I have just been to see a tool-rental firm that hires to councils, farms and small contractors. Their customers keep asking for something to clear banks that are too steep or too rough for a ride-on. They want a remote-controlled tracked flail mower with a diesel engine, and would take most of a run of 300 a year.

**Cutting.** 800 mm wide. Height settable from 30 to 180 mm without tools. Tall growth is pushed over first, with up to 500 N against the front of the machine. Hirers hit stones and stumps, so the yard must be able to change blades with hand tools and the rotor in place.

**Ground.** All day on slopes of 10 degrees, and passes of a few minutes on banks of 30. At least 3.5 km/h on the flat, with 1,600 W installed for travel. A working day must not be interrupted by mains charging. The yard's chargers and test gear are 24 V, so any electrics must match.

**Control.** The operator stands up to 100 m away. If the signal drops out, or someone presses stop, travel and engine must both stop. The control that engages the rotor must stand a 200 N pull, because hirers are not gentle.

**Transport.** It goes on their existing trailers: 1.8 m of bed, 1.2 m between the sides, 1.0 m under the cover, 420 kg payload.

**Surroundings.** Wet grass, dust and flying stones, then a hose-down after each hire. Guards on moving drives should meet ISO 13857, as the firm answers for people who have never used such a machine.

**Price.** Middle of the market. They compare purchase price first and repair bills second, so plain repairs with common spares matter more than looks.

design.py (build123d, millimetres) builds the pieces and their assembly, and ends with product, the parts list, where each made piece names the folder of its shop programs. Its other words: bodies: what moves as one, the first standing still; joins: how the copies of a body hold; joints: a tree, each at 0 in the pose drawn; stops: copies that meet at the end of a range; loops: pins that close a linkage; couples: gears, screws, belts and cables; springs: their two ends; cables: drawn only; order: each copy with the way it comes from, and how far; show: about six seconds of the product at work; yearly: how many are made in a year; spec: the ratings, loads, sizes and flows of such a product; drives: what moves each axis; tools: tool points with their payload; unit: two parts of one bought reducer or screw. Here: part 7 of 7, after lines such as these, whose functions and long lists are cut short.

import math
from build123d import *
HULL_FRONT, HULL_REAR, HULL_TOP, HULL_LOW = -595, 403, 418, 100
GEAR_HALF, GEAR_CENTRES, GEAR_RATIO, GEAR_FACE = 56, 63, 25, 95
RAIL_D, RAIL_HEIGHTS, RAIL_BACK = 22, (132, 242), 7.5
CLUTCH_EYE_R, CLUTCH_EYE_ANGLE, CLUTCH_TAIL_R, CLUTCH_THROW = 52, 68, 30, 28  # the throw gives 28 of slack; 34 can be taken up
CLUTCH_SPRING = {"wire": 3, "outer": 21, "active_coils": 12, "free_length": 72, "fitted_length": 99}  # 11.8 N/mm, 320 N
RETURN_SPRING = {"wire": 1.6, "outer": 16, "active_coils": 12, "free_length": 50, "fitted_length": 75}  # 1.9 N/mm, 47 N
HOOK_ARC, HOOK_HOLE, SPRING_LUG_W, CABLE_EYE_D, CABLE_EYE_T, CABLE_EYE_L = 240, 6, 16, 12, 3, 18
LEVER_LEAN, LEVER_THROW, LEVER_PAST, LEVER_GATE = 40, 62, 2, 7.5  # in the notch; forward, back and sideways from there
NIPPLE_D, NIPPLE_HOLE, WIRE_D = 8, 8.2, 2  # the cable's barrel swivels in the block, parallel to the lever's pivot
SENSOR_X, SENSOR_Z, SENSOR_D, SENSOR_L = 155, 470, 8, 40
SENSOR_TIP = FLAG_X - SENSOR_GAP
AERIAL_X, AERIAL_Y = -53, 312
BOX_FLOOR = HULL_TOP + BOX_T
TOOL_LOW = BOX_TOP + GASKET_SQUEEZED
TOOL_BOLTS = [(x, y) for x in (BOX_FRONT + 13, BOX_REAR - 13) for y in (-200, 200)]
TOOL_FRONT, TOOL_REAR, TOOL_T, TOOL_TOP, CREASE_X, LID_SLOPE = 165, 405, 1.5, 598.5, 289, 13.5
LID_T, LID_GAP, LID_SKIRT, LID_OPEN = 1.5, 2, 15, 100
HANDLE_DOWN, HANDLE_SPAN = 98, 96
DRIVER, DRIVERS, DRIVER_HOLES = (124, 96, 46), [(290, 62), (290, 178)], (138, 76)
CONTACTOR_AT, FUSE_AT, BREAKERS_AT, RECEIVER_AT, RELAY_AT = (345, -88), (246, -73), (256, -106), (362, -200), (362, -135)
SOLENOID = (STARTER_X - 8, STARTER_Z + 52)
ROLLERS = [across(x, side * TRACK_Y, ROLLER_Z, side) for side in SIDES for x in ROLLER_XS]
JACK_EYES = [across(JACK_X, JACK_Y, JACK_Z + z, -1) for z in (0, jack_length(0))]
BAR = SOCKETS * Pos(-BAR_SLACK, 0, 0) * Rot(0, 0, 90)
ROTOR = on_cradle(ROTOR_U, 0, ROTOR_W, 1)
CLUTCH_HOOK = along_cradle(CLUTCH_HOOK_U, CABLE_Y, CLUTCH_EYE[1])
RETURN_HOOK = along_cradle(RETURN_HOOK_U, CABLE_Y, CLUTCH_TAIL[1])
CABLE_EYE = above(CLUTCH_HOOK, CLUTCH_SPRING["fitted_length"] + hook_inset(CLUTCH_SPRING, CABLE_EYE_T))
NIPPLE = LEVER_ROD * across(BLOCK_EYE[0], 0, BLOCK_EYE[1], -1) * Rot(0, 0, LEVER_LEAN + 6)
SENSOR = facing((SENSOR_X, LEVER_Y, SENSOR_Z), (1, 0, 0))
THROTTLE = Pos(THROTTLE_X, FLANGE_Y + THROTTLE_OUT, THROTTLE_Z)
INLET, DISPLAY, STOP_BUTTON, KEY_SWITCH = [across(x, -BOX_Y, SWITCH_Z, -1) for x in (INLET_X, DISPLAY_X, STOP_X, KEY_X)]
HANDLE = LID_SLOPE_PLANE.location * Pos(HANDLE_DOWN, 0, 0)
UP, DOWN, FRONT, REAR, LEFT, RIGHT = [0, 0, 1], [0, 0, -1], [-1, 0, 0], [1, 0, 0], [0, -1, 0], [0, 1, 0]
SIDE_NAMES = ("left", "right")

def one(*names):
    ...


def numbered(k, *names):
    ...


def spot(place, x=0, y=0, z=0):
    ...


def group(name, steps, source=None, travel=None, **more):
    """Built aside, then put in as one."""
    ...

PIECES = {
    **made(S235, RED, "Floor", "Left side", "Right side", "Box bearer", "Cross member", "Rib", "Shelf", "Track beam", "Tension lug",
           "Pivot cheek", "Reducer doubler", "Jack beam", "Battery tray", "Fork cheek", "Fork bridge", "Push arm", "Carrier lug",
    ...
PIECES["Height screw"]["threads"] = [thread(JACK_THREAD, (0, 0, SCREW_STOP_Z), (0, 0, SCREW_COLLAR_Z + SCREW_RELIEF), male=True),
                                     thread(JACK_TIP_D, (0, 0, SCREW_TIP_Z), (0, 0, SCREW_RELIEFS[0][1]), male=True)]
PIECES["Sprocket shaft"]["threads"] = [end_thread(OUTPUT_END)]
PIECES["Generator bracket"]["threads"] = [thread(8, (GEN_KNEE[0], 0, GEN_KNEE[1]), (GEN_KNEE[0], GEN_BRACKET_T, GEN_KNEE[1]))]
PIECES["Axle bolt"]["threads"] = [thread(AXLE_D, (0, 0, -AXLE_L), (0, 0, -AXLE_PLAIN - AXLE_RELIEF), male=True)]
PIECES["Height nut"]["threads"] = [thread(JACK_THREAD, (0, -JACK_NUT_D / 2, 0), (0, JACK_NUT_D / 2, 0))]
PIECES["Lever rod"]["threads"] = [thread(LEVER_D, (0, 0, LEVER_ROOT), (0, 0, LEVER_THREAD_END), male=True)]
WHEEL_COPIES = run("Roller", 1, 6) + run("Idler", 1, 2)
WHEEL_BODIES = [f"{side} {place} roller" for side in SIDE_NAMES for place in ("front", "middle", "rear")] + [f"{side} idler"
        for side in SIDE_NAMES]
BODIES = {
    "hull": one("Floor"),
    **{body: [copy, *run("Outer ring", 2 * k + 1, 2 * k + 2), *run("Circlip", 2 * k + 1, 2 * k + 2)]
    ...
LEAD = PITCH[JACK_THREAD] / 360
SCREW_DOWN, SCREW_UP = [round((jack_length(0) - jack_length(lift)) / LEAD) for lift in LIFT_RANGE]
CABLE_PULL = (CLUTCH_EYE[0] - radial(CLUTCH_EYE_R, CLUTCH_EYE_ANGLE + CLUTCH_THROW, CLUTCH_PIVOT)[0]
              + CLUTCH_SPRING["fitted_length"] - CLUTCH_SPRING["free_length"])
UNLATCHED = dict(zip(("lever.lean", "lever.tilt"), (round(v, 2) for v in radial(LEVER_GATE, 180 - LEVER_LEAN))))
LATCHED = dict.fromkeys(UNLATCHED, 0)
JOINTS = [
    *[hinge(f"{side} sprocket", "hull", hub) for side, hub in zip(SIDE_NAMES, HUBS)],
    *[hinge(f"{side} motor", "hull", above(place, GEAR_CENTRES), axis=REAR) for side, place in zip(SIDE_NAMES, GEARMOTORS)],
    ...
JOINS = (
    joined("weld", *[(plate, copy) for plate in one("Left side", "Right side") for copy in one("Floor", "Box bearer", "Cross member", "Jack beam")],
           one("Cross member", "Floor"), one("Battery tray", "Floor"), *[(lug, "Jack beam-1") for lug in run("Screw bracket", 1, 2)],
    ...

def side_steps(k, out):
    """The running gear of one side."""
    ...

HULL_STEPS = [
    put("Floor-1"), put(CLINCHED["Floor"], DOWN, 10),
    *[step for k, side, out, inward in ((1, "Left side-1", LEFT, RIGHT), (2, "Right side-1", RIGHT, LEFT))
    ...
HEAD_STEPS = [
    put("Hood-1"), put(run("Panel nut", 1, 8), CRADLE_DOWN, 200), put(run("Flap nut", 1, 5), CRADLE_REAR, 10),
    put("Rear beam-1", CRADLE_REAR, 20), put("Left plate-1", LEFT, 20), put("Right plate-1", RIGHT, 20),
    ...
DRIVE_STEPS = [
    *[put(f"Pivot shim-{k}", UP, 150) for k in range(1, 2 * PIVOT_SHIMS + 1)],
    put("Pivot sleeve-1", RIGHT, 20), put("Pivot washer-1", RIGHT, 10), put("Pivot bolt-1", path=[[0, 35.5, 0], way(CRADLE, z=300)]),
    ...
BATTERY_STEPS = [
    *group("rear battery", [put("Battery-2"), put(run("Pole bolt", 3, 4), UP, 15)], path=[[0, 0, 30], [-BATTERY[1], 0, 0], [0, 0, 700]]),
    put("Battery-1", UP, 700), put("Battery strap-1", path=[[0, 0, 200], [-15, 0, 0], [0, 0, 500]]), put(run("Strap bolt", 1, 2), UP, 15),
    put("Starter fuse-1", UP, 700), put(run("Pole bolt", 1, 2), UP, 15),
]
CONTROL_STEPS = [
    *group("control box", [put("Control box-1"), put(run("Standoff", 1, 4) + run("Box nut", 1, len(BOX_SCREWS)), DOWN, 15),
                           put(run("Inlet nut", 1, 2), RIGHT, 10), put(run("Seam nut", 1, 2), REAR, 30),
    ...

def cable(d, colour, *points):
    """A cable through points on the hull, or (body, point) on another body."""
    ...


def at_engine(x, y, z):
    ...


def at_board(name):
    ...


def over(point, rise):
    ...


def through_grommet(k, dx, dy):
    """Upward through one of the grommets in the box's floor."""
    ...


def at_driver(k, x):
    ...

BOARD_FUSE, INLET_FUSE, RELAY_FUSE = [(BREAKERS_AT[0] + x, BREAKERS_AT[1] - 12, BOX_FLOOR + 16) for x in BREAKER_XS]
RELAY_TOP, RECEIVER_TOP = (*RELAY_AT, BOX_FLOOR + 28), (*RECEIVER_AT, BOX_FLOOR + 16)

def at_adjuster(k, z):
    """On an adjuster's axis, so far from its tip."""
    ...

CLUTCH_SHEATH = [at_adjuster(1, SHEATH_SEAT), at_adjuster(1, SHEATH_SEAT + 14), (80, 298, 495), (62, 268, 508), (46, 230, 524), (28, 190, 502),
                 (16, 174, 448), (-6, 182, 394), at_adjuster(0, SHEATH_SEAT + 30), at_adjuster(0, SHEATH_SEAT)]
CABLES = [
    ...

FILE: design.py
    cable(5, "black", at_engine(SOLENOID[0] + 10, 30, SOLENOID[1] + 8), at_engine(176, 66, 118), at_engine(168, 98, 92),
          at_engine(144, 102, 40), at_engine(134, 100, -10), at_engine(176, 110, -72), (32, 72, 270), (36, 24, 225), (36, 50, 180),
          (50, 118, 150), (130, 128, 165), (185, 112, 240), (222, 98, 300), (246, 40, 352), *through_grommet(0, 9, -3), (275, -50, 492), (350, -122, 478),
          RELAY_TOP),
    cable(4, "red", RELAY_FUSE, (278, -123, 466), (335, -128, 474), RELAY_TOP),
    cable(3, "black", (AERIAL_X + 32, AERIAL_Y, HULL_TOP + 4), (-8, 285, 426), (-2, 240, 420), (2, 170, 405), (40, 145, 372), (120, 142, 350),
          (215, 100, 358), (295, 0, 380), *through_grommet(1, 2, 0), (372, -50, 470), (380, -170, 465), RECEIVER_TOP),
    cable(3, "black", spot(SENSOR, z=SENSOR_TIP - SENSOR_X - SENSOR_L), (122, 304, 466), (106, 266, 440), (106, 205, 410), (118, 150, 398),
          (150, 140, 362), (225, 98, 368), (300, 4, 384), *through_grommet(1, 12, 0), (325, -55, 474), (260, -108, 490), (208, -150, 474),
          at_board("clutch sensor")),
    *[cable(4, "black", start, over(start, 18), over(at_board(plug), 22), at_board(plug))
      for plug, start in (("receiver", RECEIVER_TOP), ("starter relay", RELAY_TOP),
                          ("contactor", (CONTACTOR_AT[0], CONTACTOR_AT[1] - 12, BOX_FLOOR + 52)))],
    *[cable(5, "black", at_board(plug), over(at_board(plug), 40), (at_driver(k, x)[0], -60, 503),
            (at_driver(k, x)[0], DRIVERS[k][1] - 75, 500), at_driver(k, x))
      for k, side in enumerate(SIDE_NAMES) for plug, x in ((f"{side} driver", -44 + 8 * k), (f"{side} brake", -28))],
    *[cable(4, "black", spot(place, z=-depth), spot(place, z=-depth - 14), over(at_board(plug), 24), at_board(plug))
      for plug, place, depth in (("voltmeter", DISPLAY, 36), ("stop button", STOP_BUTTON, 42), ("key switch", KEY_SWITCH, 42))],
    cable(4, "red", BOARD_FUSE, (246, -123, 462), over(at_board("supply"), 18), at_board("supply")),
    cable(4, "black", at_driver(0, -15), (228, -40, 490), (212, -100, 478), at_board("supply")),
    cable(6, "black", spot(INLET, z=-22), spot(INLET, z=-45), (232, -160, 482), (258, -126, 470), INLET_FUSE),
    cable(6, "black", spot(INLET, x=8, z=-22), spot(INLET, x=8, z=-45), (226, -100, 494), (245, -20, 494), at_driver(0, -15)),
    cable(5, "black", *CLUTCH_SHEATH),
    cable(WIRE_D, "grey", ("lever", spot(NIPPLE, NIPPLE_D / 2)), ("cable nipple", spot(NIPPLE)), at_adjuster(1, 0), *CLUTCH_SHEATH,
          at_adjuster(0, 0), ("cable eye", spot(CABLE_EYE, z=CABLE_EYE_L))),
    cable(5, "black", spot(THROTTLE, -34, 6, -6), (190, 368, 472), (132, 356, 474), (92, 296, 470), (40, 252, 440), (-15, 215, 440),
          (-50, 160, 490), at_engine(90, 112, 112), at_engine(-60, 100, 118), at_engine(-125, 85, 85), at_engine(-135, 52, 48)),
    # A lanyard lies in the tool box and comes taut just before the hinges' stops, so a push on the open lid bends nothing
    cable(2, "grey", ("lid", spot(HANDLE, 0, HANDLE_SPAN / 2, -LID_T - 2)), (360, 58, 548), (280, 70, 524), (220, 120, 521),
          (260, 185, 521), (340, 200, 521), (*TOOL_BOLTS[3], TOOL_LOW + TOOL_T + 3)),
]

product = {
    "name": "Remote-controlled tracked flail mower, 800 mm cut",
    "yearly": 300,
    "pieces": PIECES,
    "bodies": BODIES,
    "joins": JOINS,
    "joints": JOINTS,
    "loops": [{"between": ["lift", "height nut"], "at": spot(JACK_EYES[1]), "axis": RIGHT}],
    "springs": [{"copy": copy, "from": ["clutch", spot(hook)], "to": [body, spot(hook, z=spring["fitted_length"])]}
                for copy, spring, hook, body in (("Clutch spring-1", CLUTCH_SPRING, CLUTCH_HOOK, "cable eye"),
                                                 ("Return spring-1", RETURN_SPRING, RETURN_HOOK, "lift"))],
    "couples": [
        *[{"follows": f"{side} motor", "drive": f"{side} sprocket", "ratio": GEAR_RATIO,
           "between": numbered(k, "Motor rotor", "Output shaft"), "unit": True} for k, side in enumerate(SIDE_NAMES, 1)],
        *[{"follows": WHEEL_BODIES[n], "drive": f"{side} sprocket", "between": [WHEEL_COPIES[n], f"Sprocket-{k}"], "belt": f"Track-{k}"}
          for k, side in enumerate(SIDE_NAMES, 1) for n in (*range(3 * k - 3, 3 * k), len(ROLLERS) + k - 1)],
        {"follows": "height nut", "drive": "height screw", "ratio": -LEAD, "between": one("Height nut", "Height screw")},
        {"follows": "generator", "drive": "crank", "between": one("Generator rotor", "Engine pulley"), "belt": "Generator belt-1"},
        {"follows": "cross shaft", "drive": "crank", "between": one("Cross pulley", "Engine pulley"), "belt": "Engine belt-1"},
        {"follows": "rotor", "drive": "cross shaft", "between": ["Drive pulley-2", "Drive pulley-1"], "belt": "Rotor belt-1"},
        {"follows": "head idler", "drive": "cross shaft", "between": one("Jockey wheel", "Drive pulley"), "belt": "Rotor belt-1",
         "crossed": True},
        {"follows": "clutch", "drive": "lever.turn", "ratio": round(CLUTCH_THROW / LEVER_THROW, 3), "cable": True},
        {"follows": "cable eye", "drive": "lever.turn", "ratio": round(CABLE_PULL / LEVER_THROW, 3), "cable": True},
    ],
    "stops": [{"joint": "lever.turn", "at": angle, "between": one("Lever rod", "Lever quadrant")} for angle in (-LEVER_THROW, LEVER_PAST)]
    + [{"joint": "lid", "at": 0, "between": one("Lid", "Tool box")},
       {"joint": "lid", "at": LID_OPEN, "between": one("Hinge leaf", "Hinge base")}],
    "drives": [*[{"joint": f"{side} sprocket", "by": numbered(k, "Reducer case", "Output shaft"), "rated": 51, "peak": 150, "speed": 720,
                  "brake": True} for k, side in enumerate(SIDE_NAMES, 1)],
               {"joint": "crank", "by": one("Engine block", "Crankshaft"), "rated": 22, "peak": 26, "speed": 21600}],
    "tools": [{"on": "Rotor tube-1", "at": spot(ROTOR), "payload_kg": 0}],
    "order": [*HULL_STEPS, *side_steps(1, LEFT), *side_steps(2, RIGHT), *group("head", HEAD_STEPS, UP, 450), *DRIVE_STEPS,
              *CONTROL_STEPS, *BATTERY_STEPS],
    "cables": CABLES,
    "show": [{"move": UNLATCHED, "seconds": 0.3},
             {"move": {"height screw": SCREW_UP, "lever.turn": -LEVER_THROW}, "seconds": 1.3},
             {"move": {"height screw": SCREW_DOWN, "lever.turn": 0}, "seconds": 1.3},
             {"move": LATCHED, "seconds": 0.3},
             {"move": {"crank": 1440, "left sprocket": -360, "right sprocket": -360}, "seconds": 2, "steady": True},
             {"move": {"crank": 2160, "left sprocket": -540, "right sprocket": -180}, "seconds": 1, "steady": True}],
    "spec": {
        "grams": 373000,
        "size": [1560, 1004, 896], "volts": 24, "watts": 1600,
        "loads": [{"joint": "lever.turn", "newtons": 200}, {"joint": "cross shaft", "newton_metres": 28},
                  {"joint": "rotor", "newton_metres": 28},
                  {"on": "Push rail-2", "newtons": 500, "way": REAR, "at": spot(BAR, z=RAIL_HEIGHTS[1])}],
    },
}
